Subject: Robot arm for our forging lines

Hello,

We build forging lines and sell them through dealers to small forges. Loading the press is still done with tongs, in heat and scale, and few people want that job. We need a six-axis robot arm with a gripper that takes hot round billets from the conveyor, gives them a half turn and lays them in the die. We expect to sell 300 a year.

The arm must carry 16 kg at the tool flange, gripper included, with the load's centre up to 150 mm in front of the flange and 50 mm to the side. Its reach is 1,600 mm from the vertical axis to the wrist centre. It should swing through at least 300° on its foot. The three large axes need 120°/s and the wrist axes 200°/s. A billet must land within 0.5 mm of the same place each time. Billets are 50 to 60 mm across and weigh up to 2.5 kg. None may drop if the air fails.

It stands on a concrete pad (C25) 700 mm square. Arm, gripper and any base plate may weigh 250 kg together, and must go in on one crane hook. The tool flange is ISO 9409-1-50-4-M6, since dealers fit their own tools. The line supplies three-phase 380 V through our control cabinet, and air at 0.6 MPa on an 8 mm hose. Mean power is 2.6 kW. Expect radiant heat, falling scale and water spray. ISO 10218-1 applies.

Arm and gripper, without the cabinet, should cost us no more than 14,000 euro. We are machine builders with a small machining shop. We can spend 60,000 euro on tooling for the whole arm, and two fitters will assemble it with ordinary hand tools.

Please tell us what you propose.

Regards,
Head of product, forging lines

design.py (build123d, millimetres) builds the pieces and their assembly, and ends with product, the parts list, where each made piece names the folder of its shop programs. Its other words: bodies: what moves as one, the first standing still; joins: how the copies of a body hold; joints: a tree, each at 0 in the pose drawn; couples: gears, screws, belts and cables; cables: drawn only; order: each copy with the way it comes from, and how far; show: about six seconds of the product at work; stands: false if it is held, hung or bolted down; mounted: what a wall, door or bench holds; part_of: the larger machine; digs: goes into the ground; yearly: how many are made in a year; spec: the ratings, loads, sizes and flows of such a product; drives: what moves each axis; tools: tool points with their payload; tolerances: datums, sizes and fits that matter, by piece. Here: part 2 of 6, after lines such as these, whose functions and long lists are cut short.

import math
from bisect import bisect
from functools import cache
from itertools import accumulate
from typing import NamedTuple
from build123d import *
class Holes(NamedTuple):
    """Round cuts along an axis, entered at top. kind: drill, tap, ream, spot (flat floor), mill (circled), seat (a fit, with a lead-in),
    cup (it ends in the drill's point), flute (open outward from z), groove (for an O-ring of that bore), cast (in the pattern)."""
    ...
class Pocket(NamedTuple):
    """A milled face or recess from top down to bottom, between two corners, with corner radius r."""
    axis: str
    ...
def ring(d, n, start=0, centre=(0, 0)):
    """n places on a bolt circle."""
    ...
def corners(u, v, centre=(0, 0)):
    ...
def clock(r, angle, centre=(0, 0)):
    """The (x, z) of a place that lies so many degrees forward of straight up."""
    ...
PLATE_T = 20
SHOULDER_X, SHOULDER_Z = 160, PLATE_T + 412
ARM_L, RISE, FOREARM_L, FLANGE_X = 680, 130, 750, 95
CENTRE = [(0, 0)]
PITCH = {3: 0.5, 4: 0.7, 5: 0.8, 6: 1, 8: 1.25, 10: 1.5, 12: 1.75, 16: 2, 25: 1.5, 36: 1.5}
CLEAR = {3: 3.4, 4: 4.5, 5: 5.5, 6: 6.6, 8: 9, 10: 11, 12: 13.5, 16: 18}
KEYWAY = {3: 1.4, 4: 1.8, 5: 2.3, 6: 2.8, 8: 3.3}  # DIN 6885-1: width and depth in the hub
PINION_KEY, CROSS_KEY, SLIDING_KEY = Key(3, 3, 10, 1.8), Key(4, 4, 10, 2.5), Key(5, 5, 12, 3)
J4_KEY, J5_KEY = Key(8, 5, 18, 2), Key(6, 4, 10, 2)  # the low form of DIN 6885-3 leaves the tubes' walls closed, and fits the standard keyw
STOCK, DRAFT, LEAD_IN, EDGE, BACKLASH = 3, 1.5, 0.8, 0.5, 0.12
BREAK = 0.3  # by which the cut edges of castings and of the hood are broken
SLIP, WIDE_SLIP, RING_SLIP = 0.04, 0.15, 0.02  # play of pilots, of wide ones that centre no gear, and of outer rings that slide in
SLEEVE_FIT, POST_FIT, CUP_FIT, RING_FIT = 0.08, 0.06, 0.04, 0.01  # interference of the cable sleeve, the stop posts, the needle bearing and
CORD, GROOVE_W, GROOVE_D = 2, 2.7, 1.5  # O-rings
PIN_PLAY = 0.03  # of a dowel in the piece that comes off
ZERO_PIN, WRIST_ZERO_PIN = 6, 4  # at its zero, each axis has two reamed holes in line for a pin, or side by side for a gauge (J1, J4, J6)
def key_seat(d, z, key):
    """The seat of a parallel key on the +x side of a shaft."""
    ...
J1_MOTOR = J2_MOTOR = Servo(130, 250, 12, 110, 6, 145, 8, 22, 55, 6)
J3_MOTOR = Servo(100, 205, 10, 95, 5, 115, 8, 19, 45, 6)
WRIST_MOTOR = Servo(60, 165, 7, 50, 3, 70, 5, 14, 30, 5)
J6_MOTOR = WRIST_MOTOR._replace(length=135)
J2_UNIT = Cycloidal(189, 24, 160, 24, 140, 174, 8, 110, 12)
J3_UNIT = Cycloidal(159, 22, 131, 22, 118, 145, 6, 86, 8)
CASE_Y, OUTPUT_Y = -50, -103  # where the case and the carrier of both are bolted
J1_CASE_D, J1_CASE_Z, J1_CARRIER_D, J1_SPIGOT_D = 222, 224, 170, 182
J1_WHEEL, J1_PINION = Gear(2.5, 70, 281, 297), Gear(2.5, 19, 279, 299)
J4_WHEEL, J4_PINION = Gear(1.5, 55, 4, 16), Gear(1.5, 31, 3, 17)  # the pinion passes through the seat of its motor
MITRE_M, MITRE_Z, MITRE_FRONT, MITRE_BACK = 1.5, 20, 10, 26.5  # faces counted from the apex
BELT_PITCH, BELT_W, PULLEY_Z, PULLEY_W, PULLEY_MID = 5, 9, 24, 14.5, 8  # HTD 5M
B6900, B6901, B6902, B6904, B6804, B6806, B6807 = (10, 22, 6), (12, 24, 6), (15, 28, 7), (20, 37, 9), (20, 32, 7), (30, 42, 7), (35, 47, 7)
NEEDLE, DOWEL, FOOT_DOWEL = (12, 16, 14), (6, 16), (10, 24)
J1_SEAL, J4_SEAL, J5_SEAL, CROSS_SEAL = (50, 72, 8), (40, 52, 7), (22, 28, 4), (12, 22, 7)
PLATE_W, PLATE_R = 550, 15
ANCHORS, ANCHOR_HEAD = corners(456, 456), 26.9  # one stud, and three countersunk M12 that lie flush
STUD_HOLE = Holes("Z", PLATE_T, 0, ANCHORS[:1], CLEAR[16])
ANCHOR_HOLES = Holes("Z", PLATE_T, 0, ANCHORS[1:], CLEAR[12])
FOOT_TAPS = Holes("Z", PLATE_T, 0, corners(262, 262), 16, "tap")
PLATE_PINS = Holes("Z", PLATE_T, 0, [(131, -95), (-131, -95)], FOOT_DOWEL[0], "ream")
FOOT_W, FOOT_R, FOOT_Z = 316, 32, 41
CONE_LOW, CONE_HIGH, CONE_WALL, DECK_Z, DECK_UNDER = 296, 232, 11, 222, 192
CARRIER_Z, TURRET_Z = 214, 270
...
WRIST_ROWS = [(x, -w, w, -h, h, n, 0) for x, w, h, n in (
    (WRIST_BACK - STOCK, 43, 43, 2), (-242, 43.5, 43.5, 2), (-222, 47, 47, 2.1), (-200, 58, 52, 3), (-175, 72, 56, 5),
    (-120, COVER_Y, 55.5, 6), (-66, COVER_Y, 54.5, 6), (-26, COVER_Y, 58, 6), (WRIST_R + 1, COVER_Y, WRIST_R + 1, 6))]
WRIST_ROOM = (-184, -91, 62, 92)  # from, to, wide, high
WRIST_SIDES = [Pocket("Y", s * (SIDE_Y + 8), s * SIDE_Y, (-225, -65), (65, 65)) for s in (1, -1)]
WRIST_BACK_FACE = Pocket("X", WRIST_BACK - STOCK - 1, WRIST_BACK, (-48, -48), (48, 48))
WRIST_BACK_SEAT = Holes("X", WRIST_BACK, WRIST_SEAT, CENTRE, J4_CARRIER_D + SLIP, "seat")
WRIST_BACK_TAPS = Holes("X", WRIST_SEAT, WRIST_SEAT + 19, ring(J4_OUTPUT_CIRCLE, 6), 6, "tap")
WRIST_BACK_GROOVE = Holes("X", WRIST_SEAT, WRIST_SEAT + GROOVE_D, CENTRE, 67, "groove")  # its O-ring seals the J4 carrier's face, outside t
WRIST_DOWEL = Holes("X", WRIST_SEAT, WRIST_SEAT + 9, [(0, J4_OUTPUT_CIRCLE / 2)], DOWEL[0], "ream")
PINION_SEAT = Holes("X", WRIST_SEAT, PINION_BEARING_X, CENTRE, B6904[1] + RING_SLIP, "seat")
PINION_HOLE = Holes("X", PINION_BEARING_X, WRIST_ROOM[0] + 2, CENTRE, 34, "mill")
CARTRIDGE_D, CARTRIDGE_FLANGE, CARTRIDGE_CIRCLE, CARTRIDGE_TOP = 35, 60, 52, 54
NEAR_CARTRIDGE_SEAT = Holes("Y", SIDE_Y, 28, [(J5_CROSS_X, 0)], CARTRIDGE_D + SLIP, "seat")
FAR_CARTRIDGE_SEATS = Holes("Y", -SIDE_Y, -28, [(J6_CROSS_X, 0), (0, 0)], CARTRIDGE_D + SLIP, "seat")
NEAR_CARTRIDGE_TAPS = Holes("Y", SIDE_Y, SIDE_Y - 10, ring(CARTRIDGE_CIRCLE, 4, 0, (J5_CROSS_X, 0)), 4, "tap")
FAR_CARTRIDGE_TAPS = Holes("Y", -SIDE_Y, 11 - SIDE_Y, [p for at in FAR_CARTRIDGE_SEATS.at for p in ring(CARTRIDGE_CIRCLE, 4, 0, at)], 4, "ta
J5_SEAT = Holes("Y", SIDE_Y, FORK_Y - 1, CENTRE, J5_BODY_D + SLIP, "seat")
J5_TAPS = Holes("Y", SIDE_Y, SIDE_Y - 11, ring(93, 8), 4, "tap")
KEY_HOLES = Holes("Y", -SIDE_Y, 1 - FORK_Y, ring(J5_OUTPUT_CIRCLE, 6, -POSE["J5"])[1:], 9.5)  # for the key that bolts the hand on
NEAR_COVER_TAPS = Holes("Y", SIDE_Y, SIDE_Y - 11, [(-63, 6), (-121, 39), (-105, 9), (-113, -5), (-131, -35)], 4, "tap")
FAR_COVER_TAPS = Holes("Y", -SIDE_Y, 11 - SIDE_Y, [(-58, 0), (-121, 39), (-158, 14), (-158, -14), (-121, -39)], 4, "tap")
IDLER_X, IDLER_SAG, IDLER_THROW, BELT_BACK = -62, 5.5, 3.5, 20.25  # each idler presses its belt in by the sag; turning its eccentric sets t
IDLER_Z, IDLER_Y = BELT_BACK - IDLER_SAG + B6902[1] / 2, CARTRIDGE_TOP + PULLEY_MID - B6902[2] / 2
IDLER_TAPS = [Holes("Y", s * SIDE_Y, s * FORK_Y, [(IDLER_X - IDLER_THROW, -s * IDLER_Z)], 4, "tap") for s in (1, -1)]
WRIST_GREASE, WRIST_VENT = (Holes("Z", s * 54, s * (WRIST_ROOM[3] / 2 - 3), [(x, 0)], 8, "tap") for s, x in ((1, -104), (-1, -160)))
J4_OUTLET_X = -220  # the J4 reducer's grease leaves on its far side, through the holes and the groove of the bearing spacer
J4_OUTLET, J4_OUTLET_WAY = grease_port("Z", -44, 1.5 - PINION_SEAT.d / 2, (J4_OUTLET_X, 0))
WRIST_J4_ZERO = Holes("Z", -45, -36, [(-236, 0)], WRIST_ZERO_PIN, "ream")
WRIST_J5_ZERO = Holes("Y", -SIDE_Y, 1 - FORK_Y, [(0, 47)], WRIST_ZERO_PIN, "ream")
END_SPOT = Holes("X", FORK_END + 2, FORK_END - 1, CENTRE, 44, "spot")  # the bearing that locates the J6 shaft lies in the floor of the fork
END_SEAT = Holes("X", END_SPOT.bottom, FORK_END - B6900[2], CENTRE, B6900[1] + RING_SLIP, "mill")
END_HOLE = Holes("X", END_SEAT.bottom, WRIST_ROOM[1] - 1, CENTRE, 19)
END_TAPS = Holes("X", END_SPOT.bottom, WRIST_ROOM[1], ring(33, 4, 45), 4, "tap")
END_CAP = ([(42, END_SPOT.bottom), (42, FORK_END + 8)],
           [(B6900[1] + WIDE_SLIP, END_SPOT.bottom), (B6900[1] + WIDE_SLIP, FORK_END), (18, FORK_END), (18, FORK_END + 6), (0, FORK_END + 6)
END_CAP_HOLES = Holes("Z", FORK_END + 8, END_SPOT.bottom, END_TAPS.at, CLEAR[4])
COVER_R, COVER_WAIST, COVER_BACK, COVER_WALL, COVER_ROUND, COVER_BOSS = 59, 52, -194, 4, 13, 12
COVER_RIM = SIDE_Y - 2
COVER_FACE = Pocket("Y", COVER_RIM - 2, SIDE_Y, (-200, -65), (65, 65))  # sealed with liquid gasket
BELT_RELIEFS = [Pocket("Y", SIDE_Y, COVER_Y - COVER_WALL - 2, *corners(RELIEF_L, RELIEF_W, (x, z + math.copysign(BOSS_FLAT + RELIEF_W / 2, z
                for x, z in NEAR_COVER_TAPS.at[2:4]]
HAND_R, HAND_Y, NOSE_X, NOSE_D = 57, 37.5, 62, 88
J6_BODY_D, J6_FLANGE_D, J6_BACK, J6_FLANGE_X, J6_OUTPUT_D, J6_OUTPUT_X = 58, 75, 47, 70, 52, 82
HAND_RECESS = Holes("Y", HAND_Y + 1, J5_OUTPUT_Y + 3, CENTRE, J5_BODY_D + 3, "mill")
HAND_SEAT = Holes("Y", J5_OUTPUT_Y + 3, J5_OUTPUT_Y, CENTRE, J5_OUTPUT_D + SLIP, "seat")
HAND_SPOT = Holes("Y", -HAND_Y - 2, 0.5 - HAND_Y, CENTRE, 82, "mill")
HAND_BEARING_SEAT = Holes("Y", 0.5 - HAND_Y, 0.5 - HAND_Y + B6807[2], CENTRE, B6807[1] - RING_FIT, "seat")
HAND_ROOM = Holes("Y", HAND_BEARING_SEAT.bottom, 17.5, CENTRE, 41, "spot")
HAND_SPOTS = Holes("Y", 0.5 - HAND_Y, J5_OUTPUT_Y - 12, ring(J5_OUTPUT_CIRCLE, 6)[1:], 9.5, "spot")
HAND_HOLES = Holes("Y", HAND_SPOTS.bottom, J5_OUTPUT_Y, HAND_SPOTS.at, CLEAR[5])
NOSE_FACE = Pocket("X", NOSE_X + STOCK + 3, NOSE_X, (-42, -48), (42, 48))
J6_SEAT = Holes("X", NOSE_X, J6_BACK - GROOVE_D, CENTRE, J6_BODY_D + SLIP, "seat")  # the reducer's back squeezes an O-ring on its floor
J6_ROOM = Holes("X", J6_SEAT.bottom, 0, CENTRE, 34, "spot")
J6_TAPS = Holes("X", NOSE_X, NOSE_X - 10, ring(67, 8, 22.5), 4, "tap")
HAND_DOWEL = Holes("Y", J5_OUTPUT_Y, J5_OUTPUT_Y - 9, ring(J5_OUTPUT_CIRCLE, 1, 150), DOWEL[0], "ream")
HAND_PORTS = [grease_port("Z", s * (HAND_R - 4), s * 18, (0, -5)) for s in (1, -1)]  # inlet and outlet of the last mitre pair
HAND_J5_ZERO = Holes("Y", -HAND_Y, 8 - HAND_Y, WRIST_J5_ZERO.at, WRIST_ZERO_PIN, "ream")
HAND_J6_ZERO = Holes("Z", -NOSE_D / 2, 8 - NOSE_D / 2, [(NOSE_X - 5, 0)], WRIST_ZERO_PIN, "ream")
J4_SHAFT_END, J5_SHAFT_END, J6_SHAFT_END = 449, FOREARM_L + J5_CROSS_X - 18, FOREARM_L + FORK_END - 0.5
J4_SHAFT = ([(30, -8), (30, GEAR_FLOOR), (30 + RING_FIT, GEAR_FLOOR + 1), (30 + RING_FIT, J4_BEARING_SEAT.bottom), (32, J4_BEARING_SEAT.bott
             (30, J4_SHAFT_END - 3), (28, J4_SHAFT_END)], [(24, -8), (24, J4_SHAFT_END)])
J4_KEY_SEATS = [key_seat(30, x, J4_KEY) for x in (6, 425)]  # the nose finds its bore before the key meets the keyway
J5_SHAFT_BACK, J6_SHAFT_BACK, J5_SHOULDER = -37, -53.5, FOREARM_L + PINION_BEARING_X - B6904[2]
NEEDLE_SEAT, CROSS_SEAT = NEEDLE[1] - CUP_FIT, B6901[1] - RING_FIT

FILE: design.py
J5_SHAFT = ([(20, J5_SHAFT_BACK), (20, MOTOR_PLATE_X - 1), (20 + RING_FIT, MOTOR_PLATE_X), (20 + RING_FIT, J5_REAR_SHOULDER), (22, J5_REAR_SHOULDER), (22, J5_SHOULDER),
             (20 + RING_FIT, J5_SHOULDER), (20 + RING_FIT, J5_SHOULDER + B6904[2]), (20, J5_SHOULDER + B6904[2] + 1), (20, J5_SHAFT_END)],
            [(14, J5_SHAFT_BACK), (14, J5_SHAFT_END - NEEDLE[2]), (NEEDLE_SEAT, J5_SHAFT_END - NEEDLE[2]), (NEEDLE_SEAT, J5_SHAFT_END)])
MITRE_SCREW, TUBE_MITRE_SCREW, MITRE_HUB, TUBE_MITRE_HUB, CROSS_D = 22, 36, 22, 31, 12
J5_FLATS = [Pocket("X", -10, -9.5, (-8, x - 4), (8, x + 4), 3) for x in (MOTOR_PLATE_X - PULLEY_MID, FOREARM_L + J5_CROSS_X - TUBE_MITRE_SCREW)]
J5_KEY_SEATS = [key_seat(20, x, J5_KEY) for x in (MOTOR_PLATE_X - PULLEY_MID, FOREARM_L + PINION_BEARING_X + 6.5)]
J6_SHOULDER = FOREARM_L + J6_CROSS_X - MITRE_BACK
J6_SHAFT = ([(CROSS_D, J6_SHAFT_BACK), (CROSS_D, J6_SHOULDER), (B6900[0], J6_SHOULDER), (B6900[0], J6_SHAFT_END)], [])
J6_KEY_SEATS = [key_seat(CROSS_D, -46, SLIDING_KEY), key_seat(B6900[0], J6_SHOULDER + 7, PINION_KEY)]  # the rear one slides in the coupling as the forearm warms
J6_END_TAP = Holes("Z", J6_SHAFT_END, J6_SHAFT_END - 10, CENTRE, 4, "tap")  # its screw clamps bearing, spacer and pinion to the shoulder
MESH_SPACER_ENDS = (J6_CROSS_X - MITRE_FRONT, END_SEAT.bottom)  # faced to suit, which sets the mesh
MESH_SPACER = ([(13.5, x) for x in MESH_SPACER_ENDS], [(B6900[0] + 0.2, x) for x in MESH_SPACER_ENDS])
CROSS_SHAFT = ([(CROSS_D, 11), (CROSS_D, 68)], [])
CROSS_FLATS = [Pocket("X", -6, -5, (-8, a - 4), (8, a + 4), 3) for a in (MITRE_SCREW, CARTRIDGE_TOP + PULLEY_MID)]
CROSS_KEY_SEATS = [key_seat(CROSS_D, a, CROSS_KEY) for a in (20, 61)]  # keys carry the torque; the set screws only hold the hubs along their shafts
COUPLING = ([(28, -79), (28, -39)], [(14.02, -79), (14.02, -55), (12.03, -55), (12.03, -39)])
SPACER_ENDS = (WRIST_SEAT + 0.15, PINION_BEARING_X - B6904[2])  # short, so that the reducer seats on the housing
SPACER = ([(B6904[1] - 0.1, x) for x in SPACER_ENDS], [(31, x) for x in SPACER_ENDS])
SPACER_HOLES = [Holes(axis, side * B6904[1] / 2, side * 14, [(0, J4_OUTLET_X)], 4) for axis in "XY" for side in (1, -1)]
ECCENTRIC = ([(19, SIDE_Y), (19, IDLER_Y), (B6902[0] + RING_FIT, IDLER_Y), (B6902[0] + RING_FIT, IDLER_Y + B6902[2])], [])
ECCENTRIC_HOLE = Holes("Z", IDLER_Y + B6902[2], SIDE_Y, [(-IDLER_THROW, 0)], CLEAR[4])
CARTRIDGE_GROOVE, CROSS_SEAL_Z = 45, 40.5  # an O-ring outside and a lip seal inside keep the grease from the belts
CARTRIDGE = ([(CARTRIDGE_D + RING_FIT, MITRE_BACK), (CARTRIDGE_D + RING_FIT, SIDE_Y), (CARTRIDGE_FLANGE, SIDE_Y), (CARTRIDGE_FLANGE, CARTRIDGE_TOP)],
             [(CROSS_SEAT, MITRE_BACK), (CROSS_SEAT, MITRE_BACK + B6901[2]), (20, MITRE_BACK + B6901[2]), (20, CROSS_SEAL_Z),
              (CROSS_SEAL[1], CROSS_SEAL_Z), (CROSS_SEAL[1], CARTRIDGE_TOP - B6901[2]), (CROSS_SEAT, CARTRIDGE_TOP - B6901[2]), (CROSS_SEAT, CARTRIDGE_TOP)])
CARTRIDGE_HOLES = Holes("Z", CARTRIDGE_TOP, SIDE_Y, ring(CARTRIDGE_CIRCLE, 4), CLEAR[4])
J4_PINION_SCREW, J4_WHEEL_SCREW, COUPLING_SCREW = (
    Holes("X", -outer, -inner, [(0, z)], 4, "tap") for outer, inner, z in ((14, 6, -2.5), (22, 14, -2), (14, 6, -68)))

# ---------------------------------------------------------------- tool flange (ISO 9409-1-50-4-M6) and gripper
TOOL_FLANGE = ([(63, J6_OUTPUT_X - 2), (63, FLANGE_X)],
               [(J6_OUTPUT_D + SLIP, J6_OUTPUT_X - 2), (J6_OUTPUT_D + SLIP, J6_OUTPUT_X), (20, J6_OUTPUT_X), (20, FLANGE_X - 6), (31.5, FLANGE_X - 6), (31.5, FLANGE_X)])
ISO_TAPS = Holes("Z", FLANGE_X, J6_OUTPUT_X - 2, ring(50, 4, 45), 6, "tap")
ISO_PIN = Holes("Z", FLANGE_X, FLANGE_X - 9, [(-25, 0)], DOWEL[0], "ream")
FLANGE_SPOTS = Holes("Z", FLANGE_X, FLANGE_X - 7, ring(43, 8, 22.5), 7.5, "spot")
FLANGE_HOLES = Holes("Z", FLANGE_X - 7, J6_OUTPUT_X, FLANGE_SPOTS.at, CLEAR[4])
FLANGE_ZERO = Holes("X", 31.5, 24.5, [(0, FLANGE_X - 6)], WRIST_ZERO_PIN, "ream")
GRIPPER_X, GRIPPER_END, GRIPPER_W, GRIPPER_H, JAW_STROKE = 107, 159, 104, 72, 25
JAW_IN, JAW_OUT, JAW_END, JAW_H = 80, 94, 160, 64
ADAPTER, ADAPTER_SPIGOT = ((-GRIPPER_H / 2, 4 - GRIPPER_W / 2), (GRIPPER_H / 2, GRIPPER_W / 2 - 4)), 31.5 - SLIP
ADAPTER_SPOTS = Holes("Z", GRIPPER_X, GRIPPER_X - 7, ISO_TAPS.at, 11, "spot")
ADAPTER_HOLES = Holes("Z", GRIPPER_X - 7, FLANGE_X, ISO_TAPS.at, CLEAR[6])
ADAPTER_PIN = Holes("Z", GRIPPER_X, FLANGE_X, ISO_PIN.at, DOWEL[0] + PIN_PLAY, "ream")
ADAPTER_TAPS = Holes("Z", GRIPPER_X, FLANGE_X, [(0, -38), (0, 38)], 8, "tap")
ADAPTER_DOWELS = Holes("Z", GRIPPER_X, FLANGE_X, [(22, 40), (-22, -40)], DOWEL[0], "ream")
LOCK_H = 18  # the check valves, under the gripper
LOCK_TAPS = Holes("Z", -GRIPPER_H / 2, 8 - GRIPPER_H / 2, [(153, -14), (153, 14)], 4, "tap")
BRACKET_OUT, BRACKET_END, BRACKET_WAIST, BARRIER_T = 106, 226, 44, 3
BRACKET_HOLES = Holes("Y", BRACKET_OUT, JAW_OUT, corners(28, 40, (131, 0)), CLEAR[6])
BRACKET_SPOTS = Holes("Y", BRACKET_OUT, BRACKET_OUT - 4, BRACKET_HOLES.at, 11, "spot")
BRACKET_PINS = Holes("Y", BRACKET_OUT, JAW_OUT, [(115, 0), (150, 0)], DOWEL[0] + PIN_PLAY, "ream")
BRACKET_BLOCK_Y = 76
BRACKET_RELIEF = Pocket("Y", BRACKET_BLOCK_Y, JAW_OUT, (GRIPPER_X - 14, -46), (JAW_END + 0.5, 46), 8)
BRACKET_TAPS = Holes("Y", BRACKET_OUT, BRACKET_OUT - 18, [(190, 0), (207, 0)], 6, "tap")
BRACKET_DOWELS = Holes("Y", BRACKET_OUT, BRACKET_OUT - 9, [(178, 0), (218, 0)], DOWEL[0], "ream")
FINGER_T, FINGER_W, FINGER_ROOT, FINGER_CRANK, FINGER_Y, FINGER_END = 15, 16, 170, 246, 60, 432
BARRIER = ((FINGER_ROOT, -16), (BRACKET_END, 16))
FINGER_OUT = BRACKET_OUT + BARRIER_T + FINGER_W
FINGER_HOLES = Holes("Y", FINGER_OUT, BRACKET_OUT, BRACKET_TAPS.at, CLEAR[6])
FINGER_PINS = Holes("Y", FINGER_OUT, BRACKET_OUT, BRACKET_DOWELS.at, DOWEL[0] + PIN_PLAY, "ream")
BARRIER_HOLES = FINGER_HOLES._replace(at=FINGER_HOLES.at + FINGER_PINS.at)
TIP_L, TIP_H, TIP_Y = 44, 50, 38
VEE_W, VEE_ANGLE = 40, 120  # centres round billets of 45 to 70
SERRATIONS, SERRATION_PITCH, SERRATION_DEPTH = 16, 3, 1  # across the vee: they bite into the billet's scale
TIP_HOLES = Holes("Y", FINGER_Y + FINGER_W, FINGER_Y, [(FINGER_END - 37, 0), (FINGER_END - 7, 0)], CLEAR[6])
TIP_TAPS = Holes("Y", FINGER_Y, FINGER_Y - 11, TIP_HOLES.at, 6, "tap")  # their core holes end short of the vee's hardened skin


# ================================================================ modelling helpers
UP = (Align.CENTER, Align.CENTER, Align.MIN)


def point(axis, level, u, v):
    """The place (u, v) on the face that lies at that level along the axis."""
    return Vector({"X": (level, u, v), "Y": (u, level, v), "Z": (u, v, level)}[axis])


def outward(cut):
    """The way from which the tool, or the screw, comes."""
    return point(cut.axis, 1 if cut.top > cut.bottom else -1, 0, 0)


def rod(axis, d, start, end, at=CENTRE, mode=Mode.ADD):
    """Adds or cuts cylinders along an axis."""
    with Locations(*[Plane(point(axis, min(start, end), *p), z_dir=point(axis, 1, 0, 0)) for p in at]):
        Cylinder(d / 2, abs(end - start), align=UP, mode=mode)


def slab(axis, start, end, low, high, r=0, mode=Mode.ADD):
    """Adds or cuts a block between two corners, its edges along the axis rounded."""
    with BuildPart(mode=Mode.PRIVATE) as block:
        with BuildSketch(Plane(point(axis, min(start, end), (low[0] + high[0]) / 2, (low[1] + high[1]) / 2),
                               x_dir=point(axis, 0, 1, 0), z_dir=point(axis, 1, 0, 0))):
            w, h = high[0] - low[0], high[1] - low[1]
            if r and 2 * r >= round(min(w, h), 6):
                SlotOverall(max(w, h), min(w, h), rotation=0 if w > h else 90)
            else:
                RectangleRounded(w, h, r) if r else Rectangle(w, h)
        extrude(amount=abs(end - start))
    add(block.part, mode=mode)


def angle_sheet(axis, start, end, corner, legs):
    """Adds sheet that is bent once along an axis: its outer corner, and how far its two legs reach from there."""
    def between(inset, reach):
        return zip(*[sorted((c + math.copysign(inset, leg), c + reach * leg)) for c, leg in zip(corner, legs)])

    with BuildPart(mode=Mode.PRIVATE) as sheet:
        slab(axis, start, end, *between(0, 2), FOLD)
        slab(axis, start, end, *between(SHEET, 2), BEND_R, Mode.SUBTRACT)
        slab(axis, start, end, *between(0, 1), mode=Mode.INTERSECT)
    add(sheet.part)


def cutters(holes):
    """The solids that a set of holes takes away."""
    depth = abs(holes.top - holes.bottom)
    steps = [(holes.d, -depth), (holes.d, 0)]
    if holes.kind == "tap":  # the core hole runs on three pitches past the thread
        steps = [(holes.d - PITCH[holes.d], -depth - run_on) for run_on in (3 * PITCH[holes.d], 0)] + steps
    if holes.kind == "cup":
        steps[:0] = [(0.2 * holes.d, -depth - 0.24 * holes.d)]
    if holes.kind == "seat":
        steps[1:] = [(holes.d, -LEAD_IN), (holes.d + 2 * LEAD_IN, 0)]
    with BuildPart() as cutter:
        if holes.kind == "groove":
            turn([(d + 2 * GROOVE_W, z) for d, z in steps], steps, edge=0)
        else:
            turn(steps, edge=0)
    return [Plane(point(holes.axis, holes.top, *p), z_dir=outward(holes)) * cutter.part for p in holes.at]


def machine(*cuts):
    """Takes faces and pockets, and then all holes, out of the part that is being built."""
    for cut in cuts:
        if isinstance(cut, Pocket):
            slab(*cut, mode=Mode.SUBTRACT)
    if holes := [solid for cut in cuts if isinstance(cut, Holes) for solid in cutters(cut)]:
        add(holes, mode=Mode.SUBTRACT)


def grease_spot(tap):
    return tap._replace(top=tap.top + math.copysign(7, tap.top - tap.bottom), bottom=tap.top, d=16, kind="spot")


def outline(outside, inside, edge=EDGE):
    """The (radius, z) corners of a turned section, with its square outer edges chamfered."""
    points = [Vector(d / 2, z) for d, z in outside + (inside[::-1] or [(0, outside[-1][1]), (0, outside[0][1])])]
    out = []
    for before, here, after in zip(points[-1:] + points, points, points[1:] + points[:1]):
        a, b = (here - before).normalized(), (after - here).normalized()
        if here.X and a.cross(b).Z > 0.99 and edge:
            c = min(edge, (here - before).length / 3, (after - here).length / 3)
            out += [here - a * c, here + b * c]
        else:
            out.append(here)
    return [(p.X, p.Y) for p in out]


def turn(outside, inside=(), edge=EDGE, mode=Mode.ADD):
    """Revolves a section about z."""
    with BuildSketch(Plane.XZ) as half:
        Polygon(*outline(list(outside), list(inside), edge), align=None)
    revolve(half.sketch, Axis.Z, mode=mode)


def lump(shape, ends, edge=0, parting=0, draft=DRAFT):
    """A cast lump: a sketch in (x, z) drawn both ways from the parting plane y = parting, with draft, to the two y of ends."""
    with BuildPart() as part:
        face = Plane.XZ.offset(-parting) * shape
        for end in ends:
            if end != parting:
                extrude(face, abs(end - parting), dir=(0, math.copysign(1, end - parting), 0), taper=draft)
        if edge:
            fillet([e for e in part.edges() if abs(e.center().Y - parting) > 1 and e.bounding_box().size.Y < 0.01], edge)
    return part.part


def blend(shape, r):
    """Adds a lump to the part that is being built, with a fillet where they meet."""
    add(shape)
    fillet(edges(Select.NEW), r)


def disc(d, at=(0, 0)):
    with BuildSketch() as sketch:
        with Locations(at):
            Circle(d / 2)
    return sketch.sketch


def patch(points, r=0):
    """A polygon with round corners."""
    with BuildSketch() as sketch:
        Polygon(*points, align=None)
        if r:
            fillet(sketch.vertices(), r)
    return sketch.sketch


def oblong(low, high, r=0):
    return patch([low, (high[0], low[1]), high, (low[0], high[1])], r)


def cut_teeth(gear):
    """Cuts involute teeth of 20 degrees, with a tooth on +x."""
    m, r = gear.module, gear.module * gear.teeth / 2
    base, root = r * math.cos(math.radians(20)), r - 1.25 * m
    involute = lambda radius: math.tan(a := math.acos(min(base / radius, 1))) - a
    half_gap = lambda radius: (math.pi * m / 2 + BACKLASH) / (2 * r) - involute(r) + involute(radius)
    foot = max(root + 0.35 * m, base)
    flank = [(q * math.cos(half_gap(q)), q * math.sin(half_gap(q))) for q in (foot, (foot + r + 1.2 * m) / 2, r + 1.2 * m)]
    with BuildPart(mode=Mode.PRIVATE) as gap:
        with BuildSketch(Plane.XY.offset(gear.low)):
            with BuildLine():
                mirror(ThreePointArc(*flank), Plane.XZ)
                Polyline(flank[0], (root, flank[0][1] - 0.12 * m), (root, 0.12 * m - flank[0][1]), (flank[0][0], -flank[0][1]))
                Line(flank[-1], (flank[-1][0], -flank[-1][1]))
            make_face()
        extrude(amount=gear.high - gear.low)
    with PolarLocations(0, gear.teeth, 180 / gear.teeth):
        add(gap.part, mode=Mode.SUBTRACT)


def cut_keyway(bore, key, start, end):
    slab("Z", start, end, (0, -key / 2), (bore / 2 + KEYWAY[key], key / 2), mode=Mode.SUBTRACT)


def section(x, y0, y1, z0, z1, n, mid, slope, side):
    """The outline across X at x: y0 to y1 wide at height mid, z0 to z1 high. n: 2 an ellipse, 3 full, 6 nearly square; (above, below) if they differ. Both halves lean in from mid by slope, the draft."""
    y, half, edges = (y0 + y1) / 2, (y1 - y0) / 2, []
    for high, power in zip((z1 - mid, z0 - mid), n if isinstance(n, tuple) else (n, n)):
        if abs(high) < 1e-6:
            edges.append(Edge.make_line((x, y1, mid), (x, y0, mid)))
            continue
        lean = min(slope * abs(high), 0.6 * half)
        turns = [k * math.pi / 400 for k in range(401)]
        rise = [abs(math.sin(t)) ** (2 / power) if 0 < k < 400 else 0 for k, t in enumerate(turns)]
        fine = [Vector(x, y + (half - lean * r) * math.copysign(abs(math.cos(t)) ** (2 / power), math.cos(t)), mid + high * r) for t, r in zip(turns, rise)]
        run = [0, *accumulate((b - a).length for a, b in zip(fine, fine[1:]))]
        spots = [(bisect(run, s := run[-1] * k / 12) - 1, s) for k in range(1, 12)]
        points = [fine[0], *(fine[i] + (fine[i + 1] - fine[i]) * ((s - run[i]) / (run[i + 1] - run[i])) for i, s in spots), fine[-1]]
        ways = [Vector(0, -lean, way * high).normalized() * (run[-1] / 12) for way in (1, -1)]
        edges.append(Edge.make_spline(points, ways, parameters=list(range(13)), scale=False))
    return Wire([edges[side < 0], Edge.make_line((x, y0, mid), (x, y1, mid))] if side else edges)


def rounded(s, depth, how):
    """Rows that close the end s over depth: a "dome", a barrel about "y" or "z" (which narrows at its tip, for draft), or "flat" with an edge of that radius."""
    x, y0, y1, z0, z1, n, mid = s
    y, out = (y0 + y1) / 2, []
    for f in (0.12, 0.2, 0.3, 0.4, 0.5, 0.6, 0.7, 0.8, 0.87, 0.93, 0.97, 0.99, 1):
        fy, fz = {"dome": (f, f), "y": (1, f), "z": (f, 1 - (1 - f) ** 4 * 1.3), "flat": (1, 1)}[how]
        edge = abs(depth) * (1 - f) * (how == "flat")
        out.append((x + depth * (1 - math.sqrt(1 - f * f)), y + (y0 - y) * fy + edge, y + (y1 - y) * fy - edge, mid + (z0 - mid) * fz + edge, mid + (z1 - mid) * fz - edge, n, mid))
    return out


def even(rows):
    """Rows at even steps, on curves that pass through the given ones and never overshoot them: a loft through uneven sections bulges."""
    flat = [(*r[:5], *(r[5] if isinstance(r[5], tuple) else (r[5], r[5])), r[6]) for r in rows]
    steps = [math.hypot(b[0] - a[0], max(abs(v - u) for u, v in zip(a[1:5], b[1:5]))) for a, b in zip(flat, flat[1:])]
    rates = [[(v - u) / h for u, v in zip(a, b)] for a, b, h in zip(flat, flat[1:], steps)]
    slopes = [rates[0], *([2 * p * q / (p + q) if p * q > 0 else 0 for p, q in zip(a, b)] for a, b in zip(rates, rates[1:])), rates[-1]]
    out, count = [], min(max(round(sum(steps) / 15), 20), 40)
    for i in range(count):
        s, k = i * sum(steps) / (count - 1), 0
        while k < len(steps) - 1 and s > steps[k]:
            s, k = s - steps[k], k + 1
        t, h = s / steps[k], steps[k]
        r = [(1 + 2 * t) * (1 - t) ** 2 * a + t * (1 - t) ** 2 * h * p + t * t * (3 - 2 * t) * b + t * t * (t - 1) * h * q for a, b, p, q in zip(flat[k], flat[k + 1], slopes[k], slopes[k + 1])]
        out.append((*r[:5], (r[5], r[6]), r[7]))
    return out


def laid(rows, wall, start, end, past):
    rows = [(*r[:5], r[5] if len(r) > 5 else 2.5, r[6] if len(r) > 6 else (r[3] + r[4]) / 2) for r in rows]
    if wall:
        slope = lambda k, i: (rows[min(k + 1, len(rows) - 1)][i] - rows[max(k - 1, 0)][i]) / (rows[min(k + 1, len(rows) - 1)][0] - rows[max(k - 1, 0)][0])
        rows = [(r[0], *(r[i] + wall * math.hypot(1, slope(k, i)) * (1 if i % 2 else -1) for i in range(1, 5)), *r[5:]) for k, r in enumerate(rows)]
    for way, how in ((1, start), (-1, end)):
        first, rest = (rows[0], rows[1:]) if way > 0 else (rows[-1], rows[-2::-1])
        first = (first[0] + way * (wall if how else -past * bool(wall)), *first[1:])
        rows = ((rounded(first, way * max(how[0] - wall, 1), how[1]) if how else [first]) + rest)[::way]
    return even(rows)


def body(rows, wall=0.0, start=None, end=None, side=0, past=1.0, draft=1.5, at=Plane.XY):
    """A smooth solid along X through rows (x, y0, y1, z0, z1, n, mid); n and mid may be left off; mid = z0 (a flat bottom) is for solid bodies with square or dome ends only.
    start, end: (depth, "dome", "y", "z" or "flat") closes that end inside the first or last x, round or with an edge radius, and the next row lies further in than depth; None cuts it square and leaves it open.
    With wall: the room inside, which runs past an open end. side: 1 or -1 gives only what lies above or below mid; a room then reaches 1 past it, so that a half shell is the one less the other. at: where X, Y and Z lie."""
    rows = [(*r[:6], r[6] - side * bool(wall)) for r in laid(rows, wall, start, end, past)]
    near = [(rows[max(k - 1, 0)], rows[min(k + 1, len(rows) - 1)]) for k in range(len(rows))]
    steep = [min(math.hypot(1, max(abs(b[1] - a[1]), abs(b[2] - a[2])) / (b[0] - a[0])), 4) for a, b in near]
    return Solid.make_loft([at * section(*r, math.tan(math.radians(draft)) * s, side) for r, s in zip(rows, steep)])


# ================================================================ castings: the skin with its stock, the rooms that cores form, and the machined piece
@cache
def pedestal_skin():
    under, over = PLATE_T - STOCK, DECK_Z + STOCK
    with BuildPart() as skin:
        with BuildSketch(Plane.XY.offset(under)):
            RectangleRounded(FOOT_W, FOOT_W, FOOT_R)
        extrude(amount=FOOT_Z - under, taper=3)
        fillet(skin.edges().group_by(Axis.Z)[-1], 3)
        turn([(CONE_LOW + 10, FOOT_Z - 1), (CONE_LOW + 2, FOOT_Z + 3), (CONE_LOW - 3, FOOT_Z + 10), (CONE_HIGH, over)], edge=0)
        with BuildPart(mode=Mode.PRIVATE) as box:  # connector box
            with BuildSketch(Plane.XY.offset(under)):
                add(oblong((-BOX_W / 2 - 4, 40), (BOX_W / 2 + 4, BOX_Y + 5.5), 12))
            extrude(amount=BOX_Z - under, taper=1.1)
            fillet(box.edges().group_by(Axis.Z)[-1], 6)
        blend(box.part, 6)
        with BuildSketch(Plane.XY.offset(BOX_Z - 6)):  # boss of the J1 stop
            add(oblong((-22, 100), (22, J1_STOP_R + 20), 15))
        extrude(amount=over - BOX_Z + 6, taper=3)
        with BuildSketch(Plane.XY.offset(FOOT_Z)):  # name plate pad
            add(oblong((-32, -128), (32, -100), 5))
        extrude(amount=208 - FOOT_Z, taper=DRAFT)
        with BuildPart(mode=Mode.PRIVATE) as notches:  # for the key
            with BuildSketch(Plane.XY.offset(KEY_NOTCHES.bottom)):
                with Locations(KEY_NOTCHES.at):
                    Circle(KEY_NOTCHES.d / 2)
            extrude(amount=over + 1 - KEY_NOTCHES.bottom, taper=-1.1)
            fillet(notches.edges().group_by(Axis.Z)[0], 3)
        add(notches.part, mode=Mode.SUBTRACT)
        fillet(skin.edges(Select.NEW).filter_by_position(Axis.Z, under, over - 1), LUG_ROUND)
    return skin.part


@cache
def pedestal_room():
    with BuildPart() as room:
        turn([(CONE_LOW - 2 * CONE_WALL, PLATE_T - STOCK), (CONE_LOW - 2 * CONE_WALL - 2, FOOT_Z + 8), (CONE_HIGH - 2 * CONE_WALL + 8, DECK_UNDER)], edge=0)
        fillet(room.edges().group_by(Axis.Z)[-1], 12)
        for x, _ in KEY_NOTCHES.at:  # ribs keep the wall closed behind the notches
            slab("Z", KEY_NOTCHES.bottom - 10, DECK_UNDER + 1, (x - 20, -20), (x + 20, 20), 19, Mode.SUBTRACT)
        rod("Z", SLEEVE_SEAT.d - 2 * STOCK, DECK_UNDER - 1, DECK_Z + STOCK)
        slab("Y", 0, BOX_Y + 10, (-WINDOW_W / 2, WINDOW_LOW), (WINDOW_W / 2, WINDOW_HIGH), 10)
        slab(*EARTH_BOSS, mode=Mode.SUBTRACT)
    return room.part


def make_pedestal():
    with BuildPart() as pedestal:
        add(pedestal_skin())
        add(pedestal_room(), mode=Mode.SUBTRACT)
        machine(FOOT_FACE, FOOT_DRAIN, FOOT_SLOT, FOOT_HOLES, FOOT_PIN, CARRIER_SPOTS,
                DECK_FACE, CARRIER_SEAT, SLEEVE_RECESS, SLEEVE_SEAT, CARRIER_HOLES, J1_POST_HOLE, FOOT_SPOTS,
                DRAIN_RECESS, DRAIN_HOLE, DRAIN_SPOT, J1_DRAIN, J1_DRAIN_WAY,
                BOX_FACE, PANEL_TAPS, EARTH_FACE, PEDESTAL_EARTH, PEDESTAL_ZERO)
    return pedestal.part

@cache
def turret_skin():
    under, half = TURRET_Z - STOCK, HUMP_W / 2
    with BuildPart() as skin:
        turn([(DISC_D, under - 5), (DISC_D, DISC_RIM - 4), (DISC_D - 10, DISC_RIM + 2), (150, DISC_TOP), (80, DISC_TOP + 8)], edge=0)
        add(lump(oblong((-DISC_D, under - 2.5), (DISC_D, J1_MOTOR_Z)), (-DISC_D, DISC_D)), mode=Mode.INTERSECT)  # draft of the underside
        add(lump(patch([(-44, under - 4), (44, under - 4), (half, 335), (half, J1_MOTOR_Z + 7), (-half, J1_MOTOR_Z + 7), (-half, 335)], 9), HUMP_Y, 3))
        blend(lump(patch([(50, 290), (112, 272), (178, 296), (236, 372), (160, 420), (50, 372)], 12), (CASE_Y + 4, BARREL_Y - 4), 4), 6)  # neck
        blend(lump(disc(BARREL_D, SHOULDER), (CASE_Y - STOCK, BARREL_Y), 2), 4)
        blend(lump(oblong((SHOULDER_X - 68, SHOULDER_Z - 68), (SHOULDER_X + 68, SHOULDER_Z + 68), 14), (0, J2_MOTOR_Y + STOCK)), 6)  # motor pad
        inner, outer = J1_FINGER_R
        add(lump(patch([(J1_LUG_IN, J1_LUG_Z), (inner, J1_LUG_Z), (inner, J1_FINGER_Z), (outer, J1_FINGER_Z), (outer, 320), (J1_LUG_IN, 320)], 4), (-J1_LUG_W / 2, J1_LUG_W / 2), 2))  # J1 stop lug
        add(lump(oblong((J1_LUG_IN - 3, TURRET_Z + 2), (outer + 3, 324), 5), (-J1_LUG_ROOT / 2, J1_LUG_ROOT / 2), 3))
        for lug in J2_LUGS:  # J2 stop lugs, which pass the reducer
            for root, tip, half, end in ((90, 125, 15, CASE_Y + 3), (104, 131, 9, LUG_Y)):
                add(lump(patch([clock(r, lug + a, SHOULDER) for r, a in ((root, half), (tip, half), (tip, -half), (root, -half))], 4), (end, LUG_PAST), LUG_ROUND))
        blend(lump(oblong((SHOULDER_X - 13, SHOULDER_Z + 90), (SHOULDER_X + 13, SHOULDER_Z + 124), 6), (CASE_Y + 2, BARREL_Y - 2), 2), 3)  # zero lug
    return skin.part


@cache
def turret_rooms():
    """The J1 gear chamber with its two wells, and the J2 grease chamber."""
    with BuildPart() as chamber:
        turn([(J1_SPIGOT_D - 2 * STOCK, TURRET_Z - 9), (J1_SPIGOT_D - 2 * STOCK, 277), (CHAMBER_D, 281), (CHAMBER_D, CHAMBER_TOP - 3), (CHAMBER_D - 6, CHAMBER_TOP),
              (WELL_D, CHAMBER_TOP), (WELL_D, J1_MOTOR_Z + 9)], edge=0)
        with BuildPart(mode=Mode.PRIVATE) as well:
            turn([(56, 275), (62, 278), (64, 305), (100, 340), (J1_MOTOR.pilot - 2 * STOCK, J1_MOTOR_Z + 9)], edge=0)
        with Locations((0, J1_MOTOR_Y)):
            add(well.part)
    with BuildPart() as barrel:
        rod("Y", J2_UNIT.spigot - 2 * STOCK, CASE_Y - STOCK, CASE_Y + J2_UNIT.depth - 1, [SHOULDER])
        rod("Y", 132, CASE_Y, 14, [SHOULDER])
        rod("Y", J2_MOTOR.pilot - 2 * STOCK, 0, J2_MOTOR_Y + STOCK, [SHOULDER])
    return chamber.part, barrel.part


def make_turret():
    with BuildPart() as turret:
        add(turret_skin())
        add(turret_rooms(), mode=Mode.SUBTRACT)
        machine(TURRET_FACE, J1_RING_RECESS, J1_CASE_SEAT, J1_CASE_TAPS, SEAL_SPOT, SEAL_SEAT,
                LID_FACE, J1_DATUM, LID_TAPS, TURRET_J1_ZERO, TURRET_J2_ZERO,
                J1_MOTOR_FACE, J1_MOTOR_RECESS, J1_MOTOR_SEAT, J1_MOTOR_TAPS, ZERO_NOTCH, J2_GREASE, J2_GREASE_WAY, grease_spot(J1_VENT), J1_VENT,
                J2_CASE_FACE, J2_CASE_SEAT, J2_CASE_TAPS, TURRET_GLAND_SPOT, TURRET_GLAND_TAP,
                J2_MOTOR_FACE, J2_MOTOR_RECESS, J2_MOTOR_SEAT, J2_MOTOR_TAPS, grease_spot(J1_GREASE), J1_GREASE, J1_GREASE_WAY)
    return turret.part


ALONG_ARM = Plane((0, 0, 0), x_dir=(0, 0, 1), z_dir=(0, 1, 0))


@cache
def lower_arm_skin():
    with BuildPart() as skin:
        add(body(ARM_ROWS, start=(LOW_HUB_R, "z"), end=(HIGH_HUB_R, "z"), draft=ARM_DRAFT, at=ALONG_ARM))
        for hub, r in zip(HUBS, (LOW_HUB_R, HIGH_HUB_R)):
            add(lump(disc(2 * r - 10, hub), (ARM_MID, HUB_Y + STOCK), parting=ARM_MID))  # pad for the reducer
        for low, high in LOBES:
            add(lump(oblong((-LOBE_W / 2, low), (LOBE_W / 2, high), 22), (ARM_IN - 4, HUB_Y + STOCK - 0.5), parting=ARM_IN - 4))
        for at in HOLDER_SPOTS.at:
            blend(lump(disc(34, at), (ARM_OUT - HOLDER_BOSS_H, ARM_OUT + 6), parting=ARM_OUT + 6, draft=8), 6)
    return skin.part


@cache
def lower_arm_rooms():
    """The hollow of the beam, and the screw well of each hub."""
    with BuildPart() as room:
        add(body(ARM_ROOM, start=(14, "flat"), end=(14, "flat"), draft=ARM_DRAFT, at=ALONG_ARM))
        for low, high in LOBES:  # bosses under the stop posts
            add(lump(oblong((-LOBE_W / 2, low), (LOBE_W / 2, high), 22), (ARM_IN, POST_HOLES.bottom - 13), 6, ARM_IN, 2), mode=Mode.SUBTRACT)
        rod("Y", ARM_EYE_D, ARM_MID, ARM_IN + 2, [(0, ARM_EYE)])
        rod("Y", ARM_EYE_D, ARM_MID, ARM_OUT - 2, [(0, z) for z in ARM_CORE_HOLES])
    return room.part, *(lump(disc(2 * r - 36, hub), (HUB_FLOOR - 2, ARM_OUT - 5), 4, ARM_OUT - 5, 3) for hub, r in zip(HUBS, (LOW_HUB_R, HIGH_HUB_R)))


def make_lower_arm():
    with BuildPart() as arm:
        add(lower_arm_skin())
        add(lower_arm_rooms(), mode=Mode.SUBTRACT)
        machine(*HUB_FACES, *HUB_SEATS, POST_SPOTS, POST_HOLES,
                HUB_SPOTS, J2_HUB_HOLES, J3_HUB_HOLES, HUB_CUPS, HUB_GREASE, HOLDER_SPOTS, HOLDER_TAPS)
    return arm.part


@cache
def elbow_skin():
    back = CASE_BACK - 7
    with BuildPart() as skin:
        add(lump(disc(ELBOW_D), (CASE_Y - STOCK, ELBOW_Y), 2))
        blend(lump(oblong((-53, -53), (53, 53), 9), (0, J3_MOTOR_Y + STOCK)), 6)  # motor pad
        blend(lump(patch([(-15, 20), (72, -10), (84, 60), (70, 110), (-15, 110)], 8), (CASE_Y + 4, ELBOW_Y - 3), 4), 4)  # neck
        add(lump(oblong((back, 186), (CASE_FRONT + 2, CASE_TOP + 5), 11), (CASE_FAR, CASE_NEAR), 6))  # cable room
        add(lump(oblong((back + 0.5, 150), (CASE_FRONT - 6, 200), 7), (CASE_FAR + 6, CASE_NEAR - 6), LUG_ROUND))
        add(lump(oblong((back - 0.5, 80), (CASE_FRONT - 12, 178), 7), (CASE_FAR + 8, CASE_BULGE), 4))  # J4 gear case
        with BuildPart(mode=Mode.PRIVATE) as boss:
            turn([(BELL_D - 44, 22), (BELL_D, 50), (BELL_D, BELL_X + 3), (BELL_SPIGOT, BELL_X + 4.5)], edge=0)
        with Locations(Plane((0, 0, RISE), x_dir=(0, 0, -1), z_dir=(1, 0, 0))):
            add(boss.part)
        add(lump(oblong((66, J3_LUG_LOW + 1.5), (100, J3_LUG_HIGH + 2), 5), (CASE_Y + 3, J3_LUG_ROOT), LUG_ROUND))  # J3 stop lugs
        add(lump(oblong((85, J3_LUG_LOW), (J3_STOP_R + 12, J3_LUG_HIGH), 5), (LUG_Y, LUG_PAST), LUG_ROUND))
        add(lump(oblong((back + 1, 86), (20, J3_STOP_R + 16), 6), (LUG_Y, LUG_PAST), LUG_ROUND))
        add(lump(oblong((-10, -J3_STOP_R - 9), (10, -70), 6), (CASE_Y + 3, LUG_PAST), LUG_ROUND))  # zero lug
    return skin.part


@cache
def elbow_rooms():
    """The J3 grease chamber, the rooms of cables and J4 gears, and the hollow behind the bell."""
    with BuildPart() as barrel:
        rod("Y", J3_UNIT.spigot - 2 * STOCK, CASE_Y - STOCK, CASE_Y + J3_UNIT.depth - 1)
        rod("Y", J3_ROOM_D, CASE_Y, 12)
        rod("Y", J3_MOTOR.pilot - 2 * STOCK, 0, J3_MOTOR_Y + STOCK)
    with BuildPart() as cables:
        slab(*CABLE_ROOM)
        for room in GEAR_ROOMS:
            rod("X", room.d - 2 * STOCK, CASE_BACK - 9, GEAR_FLOOR - STOCK, room.at)
    with BuildPart() as hollow:
        rod("X", BELL_SPIGOT - 2 * STOCK, 36, BELL_X + 6, FORE_AXIS)
        fillet(hollow.edges().sort_by(Axis.X)[0], 8)
    return barrel.part, cables.part, hollow.part


def make_elbow_housing():
    with BuildPart() as elbow:
        add(elbow_skin())
        add(elbow_rooms(), mode=Mode.SUBTRACT)
        machine(J3_CASE_FACE, J3_CASE_SEAT, J3_CASE_TAPS, ELBOW_GLAND_SPOT, ELBOW_GLAND_TAP, ELBOW_ZERO, grease_spot(J4_VENT), J4_VENT, J4_VENT_WAY,
                J3_MOTOR_FACE, J3_MOTOR_RECESS, J3_MOTOR_SEAT, J3_MOTOR_TAPS, grease_spot(J4_GREASE), J4_GREASE, J4_GREASE_WAY,
                BACK_FACE, *GEAR_ROOMS, J4_BEARING_SEAT, J4_SHAFT_HOLE, PLATE_TAPS, PLATE_DOWELS, grease_spot(J3_GREASE), J3_GREASE, J3_GREASE_WAY,
                BELL_FACE, BELL_SEAT, BELL_TAPS, VALVE_FACE, VALVE_TAPS, EYE_SPOT, EYE_TAP)
    return elbow.part


@cache
def wrist_skin():
    with BuildPart() as skin:
        add(body(WRIST_ROWS, end=(WRIST_R + 1, "y")))
        with BuildSketch(Plane.XY):  # the sides and the neck's end, with their stock
            add(oblong((WRIST_BACK - STOCK + 0.3, -SIDE_Y - 4), (80, SIDE_Y + 4)))
        extrude(amount=70, both=True, taper=DRAFT, mode=Mode.INTERSECT)
        for way in (1, -1):  # the fork
            extrude(oblong((FORK_END, -FORK_Y), (90, FORK_Y), 12), 70, dir=(0, 0, way), taper=-DRAFT, mode=Mode.SUBTRACT)
    return skin.part


@cache
def wrist_room():
    start, end, wide, high = WRIST_ROOM
    with BuildPart() as room:
        slab("X", start, end, (-wide / 2, -high / 2), (wide / 2, high / 2), 18)
        fillet(room.edges().group_by(Axis.X)[0] + room.edges().group_by(Axis.X)[-1], 6)
        rod("X", 29, WRIST_BACK - STOCK, start + 8)
        rod("Y", 29, 0, SIDE_Y + 5, [(J5_CROSS_X, 0)])
        rod("Y", 29, 0, -SIDE_Y - 5, [(J6_CROSS_X, 0)])
    return room.part


def make_wrist_housing():
    with BuildPart() as wrist:
        add(wrist_skin())
        add(wrist_room(), mode=Mode.SUBTRACT)
        machine(WRIST_SIDES[0], J5_SEAT, J5_TAPS, NEAR_CARTRIDGE_SEAT, NEAR_CARTRIDGE_TAPS, NEAR_COVER_TAPS, *IDLER_TAPS,
                WRIST_SIDES[1], FAR_CARTRIDGE_SEATS, FAR_CARTRIDGE_TAPS, FAR_COVER_TAPS, KEY_HOLES, WRIST_J5_ZERO,
                WRIST_BACK_FACE, WRIST_BACK_SEAT, WRIST_BACK_GROOVE, PINION_SEAT, PINION_HOLE, WRIST_BACK_TAPS, WRIST_DOWEL,
                END_SPOT, END_SEAT, END_HOLE, END_TAPS,
                grease_spot(WRIST_GREASE), WRIST_GREASE, grease_spot(WRIST_VENT), WRIST_VENT, grease_spot(J4_OUTLET), J4_OUTLET, J4_OUTLET_WAY, WRIST_J4_ZERO)
    return wrist.part


def cover_outline(inset):
    with BuildSketch() as sketch:
        Circle(COVER_R - inset)
        add(patch([(0, COVER_WAIST - inset), (COVER_BACK + inset, COVER_WAIST + 3 - inset), (COVER_BACK + inset, inset - COVER_WAIST - 3), (0, inset - COVER_WAIST)]))
        fillet(sketch.vertices().group_by(Axis.X)[0], 44 - inset)
        fillet([v for v in sketch.vertices() if -45 < v.X < -10], 110 + inset)
    return sketch.sketch


@cache
def cover_skin():
    """A dish, drawn on the left side of the wrist."""
    return lump(cover_outline(0), (COVER_RIM, COVER_Y), COVER_ROUND, COVER_RIM, 3)


@cache
def cover_room(bosses):
    with BuildPart() as room:
        add(lump(cover_outline(COVER_WALL), (COVER_RIM, COVER_Y - COVER_WALL), COVER_ROUND - COVER_WALL, COVER_RIM, 3))
        add([lump(disc(COVER_BOSS + 1, at), (COVER_RIM, COVER_Y - 3), parting=COVER_Y - 3) for at in bosses], mode=Mode.SUBTRACT)
    return room.part


def cover_holes(taps):
    """The right cover is turned over about x, so its holes are drawn upside down."""
    at = tuple((x, z if taps.top > 0 else -z) for x, z in taps.at)
    return Holes("Y", COVER_Y + 1, COVER_Y - 4, at, 8, "spot"), Holes("Y", COVER_Y - 4, SIDE_Y, at, CLEAR[4])


def wrist_cover(taps, reliefs=()):
    spots, holes = cover_holes(taps)
    with BuildPart() as cover:
        add(cover_skin())
        add(cover_room(holes.at), mode=Mode.SUBTRACT)
        machine(COVER_FACE, *reliefs, spots, holes)
    return cover.part


def make_left_cover():
    return wrist_cover(NEAR_COVER_TAPS, BELT_RELIEFS)


def make_right_cover():
    return wrist_cover(FAR_COVER_TAPS)


@cache
def hand_skin():
    with BuildSketch() as side:
        with BuildLine():
            tip = Vector(NOSE_X + 5, NOSE_D / 2)
            touch = clock(HAND_R, 90 - math.degrees(math.atan2(tip.Y, tip.X) + math.acos(HAND_R / tip.length)))
            Polyline(touch, tip, (tip.X, -tip.Y), (touch[0], -touch[1]))
            ThreePointArc(touch, (-HAND_R, 0), (touch[0], -touch[1]))
        make_face()
    with BuildPart() as hand:
        for way in (1, -1):
            extrude(Plane.XZ * side.sketch, HAND_Y, dir=(0, way, 0), taper=DRAFT)
        with BuildSketch(Plane.XY) as nose:  # round towards the flange
            Polygon((-70, 0), (80, 0), (80, NOSE_D / 2 - 2), (NOSE_X - 8, NOSE_D / 2 - 1), (14, 70), (-70, 70), align=None)
        revolve(nose.sketch, Axis.X, mode=Mode.INTERSECT)
        add(lump(disc(HAND_SPOT.d - 3), (HAND_SPOT.top, 1 - HAND_Y), parting=1 - HAND_Y, draft=10))  # stock round the bearing
    return hand.part


@cache
def hand_room():
    with BuildPart() as room:
        rod("Y", HAND_ROOM.d - 2 * STOCK, HAND_SPOT.top, HAND_ROOM.bottom - 2)
        rod("X", J6_ROOM.d - 2 * STOCK, 0, NOSE_X + 5)
    return room.part


def make_hand_housing():
    with BuildPart() as hand:
        add(hand_skin())
        add(hand_room(), mode=Mode.SUBTRACT)
        machine(HAND_RECESS, HAND_SEAT, HAND_DOWEL,
                HAND_SPOT, HAND_BEARING_SEAT, HAND_ROOM, HAND_SPOTS, HAND_HOLES,
                NOSE_FACE, J6_SEAT, J6_ROOM, J6_TAPS, HAND_J5_ZERO, HAND_J6_ZERO,
                *[cut for port, way_in in HAND_PORTS for cut in (grease_spot(port), port, way_in)])
    return hand.part


# ================================================================ cut, turned and milled pieces
def make_floor_plate():
    with BuildPart() as plate:
        slab("Z", 0, PLATE_T, (-PLATE_W / 2, -PLATE_W / 2), (PLATE_W / 2, PLATE_W / 2), PLATE_R)
        chamfer(plate.edges().group_by(Axis.Z)[-1], EDGE)
        with Locations(*[(*at, PLATE_T) for at in ANCHOR_HOLES.at]):
            CounterSinkHole(ANCHOR_HOLES.d / 2, ANCHOR_HEAD / 2, counter_sink_angle=90)
        machine(STUD_HOLE, FOOT_TAPS, PLATE_PINS)
    return plate.part


PANEL_HOLES = Holes("Z", PANEL_T, 0, [(x, z - PANEL_Z) for x, z in PANEL_TAPS.at], CLEAR[5])


def make_connector_plate():
    with BuildPart() as plate:
        slab("Z", 0, PANEL_T, (-PANEL_W / 2, -PANEL_H / 2), (PANEL_W / 2, PANEL_H / 2), 5)
        for window in SOCKET_WINDOWS:
            extrude(patch(window, 3), PANEL_T, mode=Mode.SUBTRACT)
        machine(PANEL_HOLES, AIR_INLET, SOCKET_TAPS, STANDOFF_HOLES, PANEL_EARTH, TONGUE_TAPS)
    return plate.part


def make_harness_bracket():
    """Drawn on the connector plate. The harness is tied to its tongue, so that the twist of J1 stays off the contacts."""
    with BuildPart() as bracket:
        with BuildSketch(Plane.YZ):
            for grow, mode in ((0, Mode.ADD), (TONGUE_T, Mode.SUBTRACT)):
                add(oblong((grow, -2 * TONGUE_L), (2 * TONGUE_H, -grow), 2 * TONGUE_T - grow), mode=mode)
            add(oblong((-1, -TONGUE_L), (TONGUE_H, 1)), mode=Mode.INTERSECT)
        extrude(amount=TONGUE_W / 2, both=True)
        with Locations(*[(side * TONGUE_W / 2, 0, -TIE_AT) for side in (1, -1)]):  # notches for the tie
            Box(TONGUE_W - TONGUE_NECK, 3 * TONGUE_T, TIE_NOTCH, mode=Mode.SUBTRACT)
        rod("Z", CLEAR[4], -TONGUE_T, 0, TONGUE_HOLES, Mode.SUBTRACT)
    return bracket.part


def make_battery_board():
    with BuildPart() as board:
        slab("Z", 0, BOARD_T, (-BOARD_W / 2, -BOARD_H / 2), (BOARD_W / 2, BOARD_H / 2))
        machine(BOARD_HOLES, CELL_PEGS)
    return board.part


def turned(section, *cuts):
    with BuildPart() as part:
        turn(*section)
        machine(*cuts)
    return part.part


def make_cable_sleeve():
    with BuildPart() as sleeve:
        turn(*SLEEVE)
        for ends in BARB_GROOVES:
            rod("Z", BARB_GROOVE_D, *ends, mode=Mode.SUBTRACT)
    return sleeve.part


def make_sleeve_liner():
    return turned(LINER)

def make_well_lid():
    with BuildPart() as lid:
        rod("Z", LID_D, LID_Z, LID_Z + LID_T)
        machine(LID_HOLES, LID_GLANDS)
    return lid.part


def make_stop_post():
    return turned(POST, POST_ZERO)


def make_stop_buffer():
    with BuildPart() as buffer:
        turn(*BUFFER, edge=0)
    return buffer.part


def make_j3_stop_post():
    return turned(J3_POST, J3_POST_ZERO)


def make_j3_stop_buffer():
    with BuildPart() as buffer:
        turn(*J3_BUFFER, edge=0)
    return buffer.part


def make_j1_wheel():
    with BuildPart() as wheel:
        turn(*J1_WHEEL_BLANK)
        machine(J1_WHEEL_HOLES)
        cut_teeth(J1_WHEEL)
    return wheel.part


def keyed_gear(blank, gear, bore, key, *screws):
    with BuildPart() as part:
        turn(*blank)
        cut_keyway(bore, key, blank[0][0][1], blank[0][-1][1])
        machine(*screws)
        cut_teeth(gear)
    return part.part


def make_j1_pinion():
    return keyed_gear(J1_PINION_BLANK, J1_PINION, J1_MOTOR.shaft, J1_MOTOR.key)


def make_j4_pinion():
    return keyed_gear(J4_PINION_BLANK, J4_PINION, WRIST_MOTOR.shaft, WRIST_MOTOR.key, J4_PINION_SCREW)


def make_j4_wheel():
    return keyed_gear(J4_WHEEL_BLANK, J4_WHEEL, J4_SHAFT[0][0][0], J4_KEY.wide, J4_WHEEL_SCREW)


def fluted(section, flutes, *holes):
    with BuildPart() as part:
        turn(*section)
        with BuildSketch(Plane.XY.offset(flutes.bottom)):
            for at in flutes.at:
                SlotCenterPoint(Vector(at) * 1.3, at, flutes.d)
        extrude(amount=flutes.top - flutes.bottom, mode=Mode.SUBTRACT)
        machine(*holes)
    return part.part


def make_forearm_bell():
    return fluted(BELL, BELL_FLUTES, BELL_HOLES, BELL_TUBE_HOLES)


def make_forearm_tube():
    return turned(TUBE, *TUBE_TAPS)


def make_forearm_flare():
    return fluted(FLARE, FLARE_FLUTES, FLARE_HOLES, FLARE_TUBE_HOLES, grease_spot(FLARE_GREASE), FLARE_GREASE)


def make_j4_cap():
    return turned(CAP, CAP_TAPS, CAP_ZERO)


def make_j4_shaft():
    return turned(J4_SHAFT, *J4_KEY_SEATS)


def make_j5_shaft():
    return turned(J5_SHAFT, *J5_FLATS, *J5_KEY_SEATS)


def make_j6_shaft():
    return turned(J6_SHAFT, *J6_KEY_SEATS, J6_END_TAP)


def make_cross_shaft():
    return turned(CROSS_SHAFT, *CROSS_FLATS, *CROSS_KEY_SEATS)


def make_j6_coupling():
    with BuildPart() as coupling:
        turn(*COUPLING)
        cut_keyway(J6_MOTOR.shaft, J6_MOTOR.key, COUPLING[0][0][1], COUPLING[0][-1][1])
        machine(COUPLING_SCREW)
    return coupling.part


def make_bearing_spacer():
    with BuildPart() as spacer:
        turn(*SPACER)
        cut_groove(SPACER[0][0][0], J4_OUTLET_X)
        machine(*SPACER_HOLES)
    return spacer.part


def make_idler_eccentric():
    return turned(ECCENTRIC, ECCENTRIC_HOLE)


def make_mesh_spacer():
    with BuildPart() as spacer:
        turn(*MESH_SPACER, edge=0)
    return spacer.part


def make_bearing_cap():
    return turned(END_CAP, END_CAP_HOLES)


def make_cartridge():
    with BuildPart() as cartridge:
        turn(*CARTRIDGE)
        cut_groove(CARTRIDGE_D, CARTRIDGE_GROOVE)
        machine(CARTRIDGE_HOLES)
    return cartridge.part


def make_tool_flange():
    return turned(TOOL_FLANGE, FLANGE_SPOTS, FLANGE_HOLES, ISO_TAPS, ISO_PIN, FLANGE_ZERO)


def make_motor_plate():
    with BuildPart() as plate:
        slab("X", MOTOR_PLATE_X, CASE_BACK, PLATE_LOW, PLATE_HIGH, PLATE_CORNER)
        machine(CABLE_WINDOW, J4_MOTOR_SEAT, J4_MOTOR_GROOVE, J5_BEARING_SEAT, J5_SEAL_SEAT, PLATE_SPOTS, PLATE_HOLES, PLATE_DOWEL_HOLES, BRIDGE_DOWELS,
                J4_MOTOR_TAPS, SLIDE_TAPS, J6_MOTOR_TAPS, JUNCTION_TAPS, PLATE_EARTH, HOOD_TOP_TAPS, HOOD_FAR_TAPS, TRAY_TAPS)
    return plate.part


def make_motor_bridge():
    with BuildPart() as bridge:
        slab("X", J6_MOTOR_X, MOTOR_PLATE_X, (-BRIDGE_W / 2, BRIDGE_LOW), (BRIDGE_W / 2, BRIDGE_HIGH))
        machine(BRIDGE_J6_SEAT, BRIDGE_HOLES, BELT_WAY, BRIDGE_DOWEL_HOLES)
    return bridge.part


def make_motor_slide():
    """Carries the J5 motor. Both spans of the belt lie open between it and the bridge, where their tension is measured."""
    with BuildPart() as slide:
        slab("X", J5_MOTOR_X, MOTOR_PLATE_X, SLIDE_LOW, SLIDE_HIGH)
        machine(SLIDE_CHANNEL, *SLIDE_STEPS, *SLIDE_SLOTS, J5_MOTOR_SEAT, J5_MOTOR_TAPS)
    return slide.part


def sheet_holes(d, *sets):
    """Cuts holes through the sheet that lies at the mouth of each set."""
    for holes in sets:
        rod(holes.axis, d, holes.top - FOLD, holes.top + FOLD, holes.at, Mode.SUBTRACT)


def break_rim(cut_faces):
    """Breaks both long edges of a sheet's cut faces."""
    chamfer(cut_faces.edges().filter_by(lambda edge: edge.length > 1.1 * SHEET), BREAK)
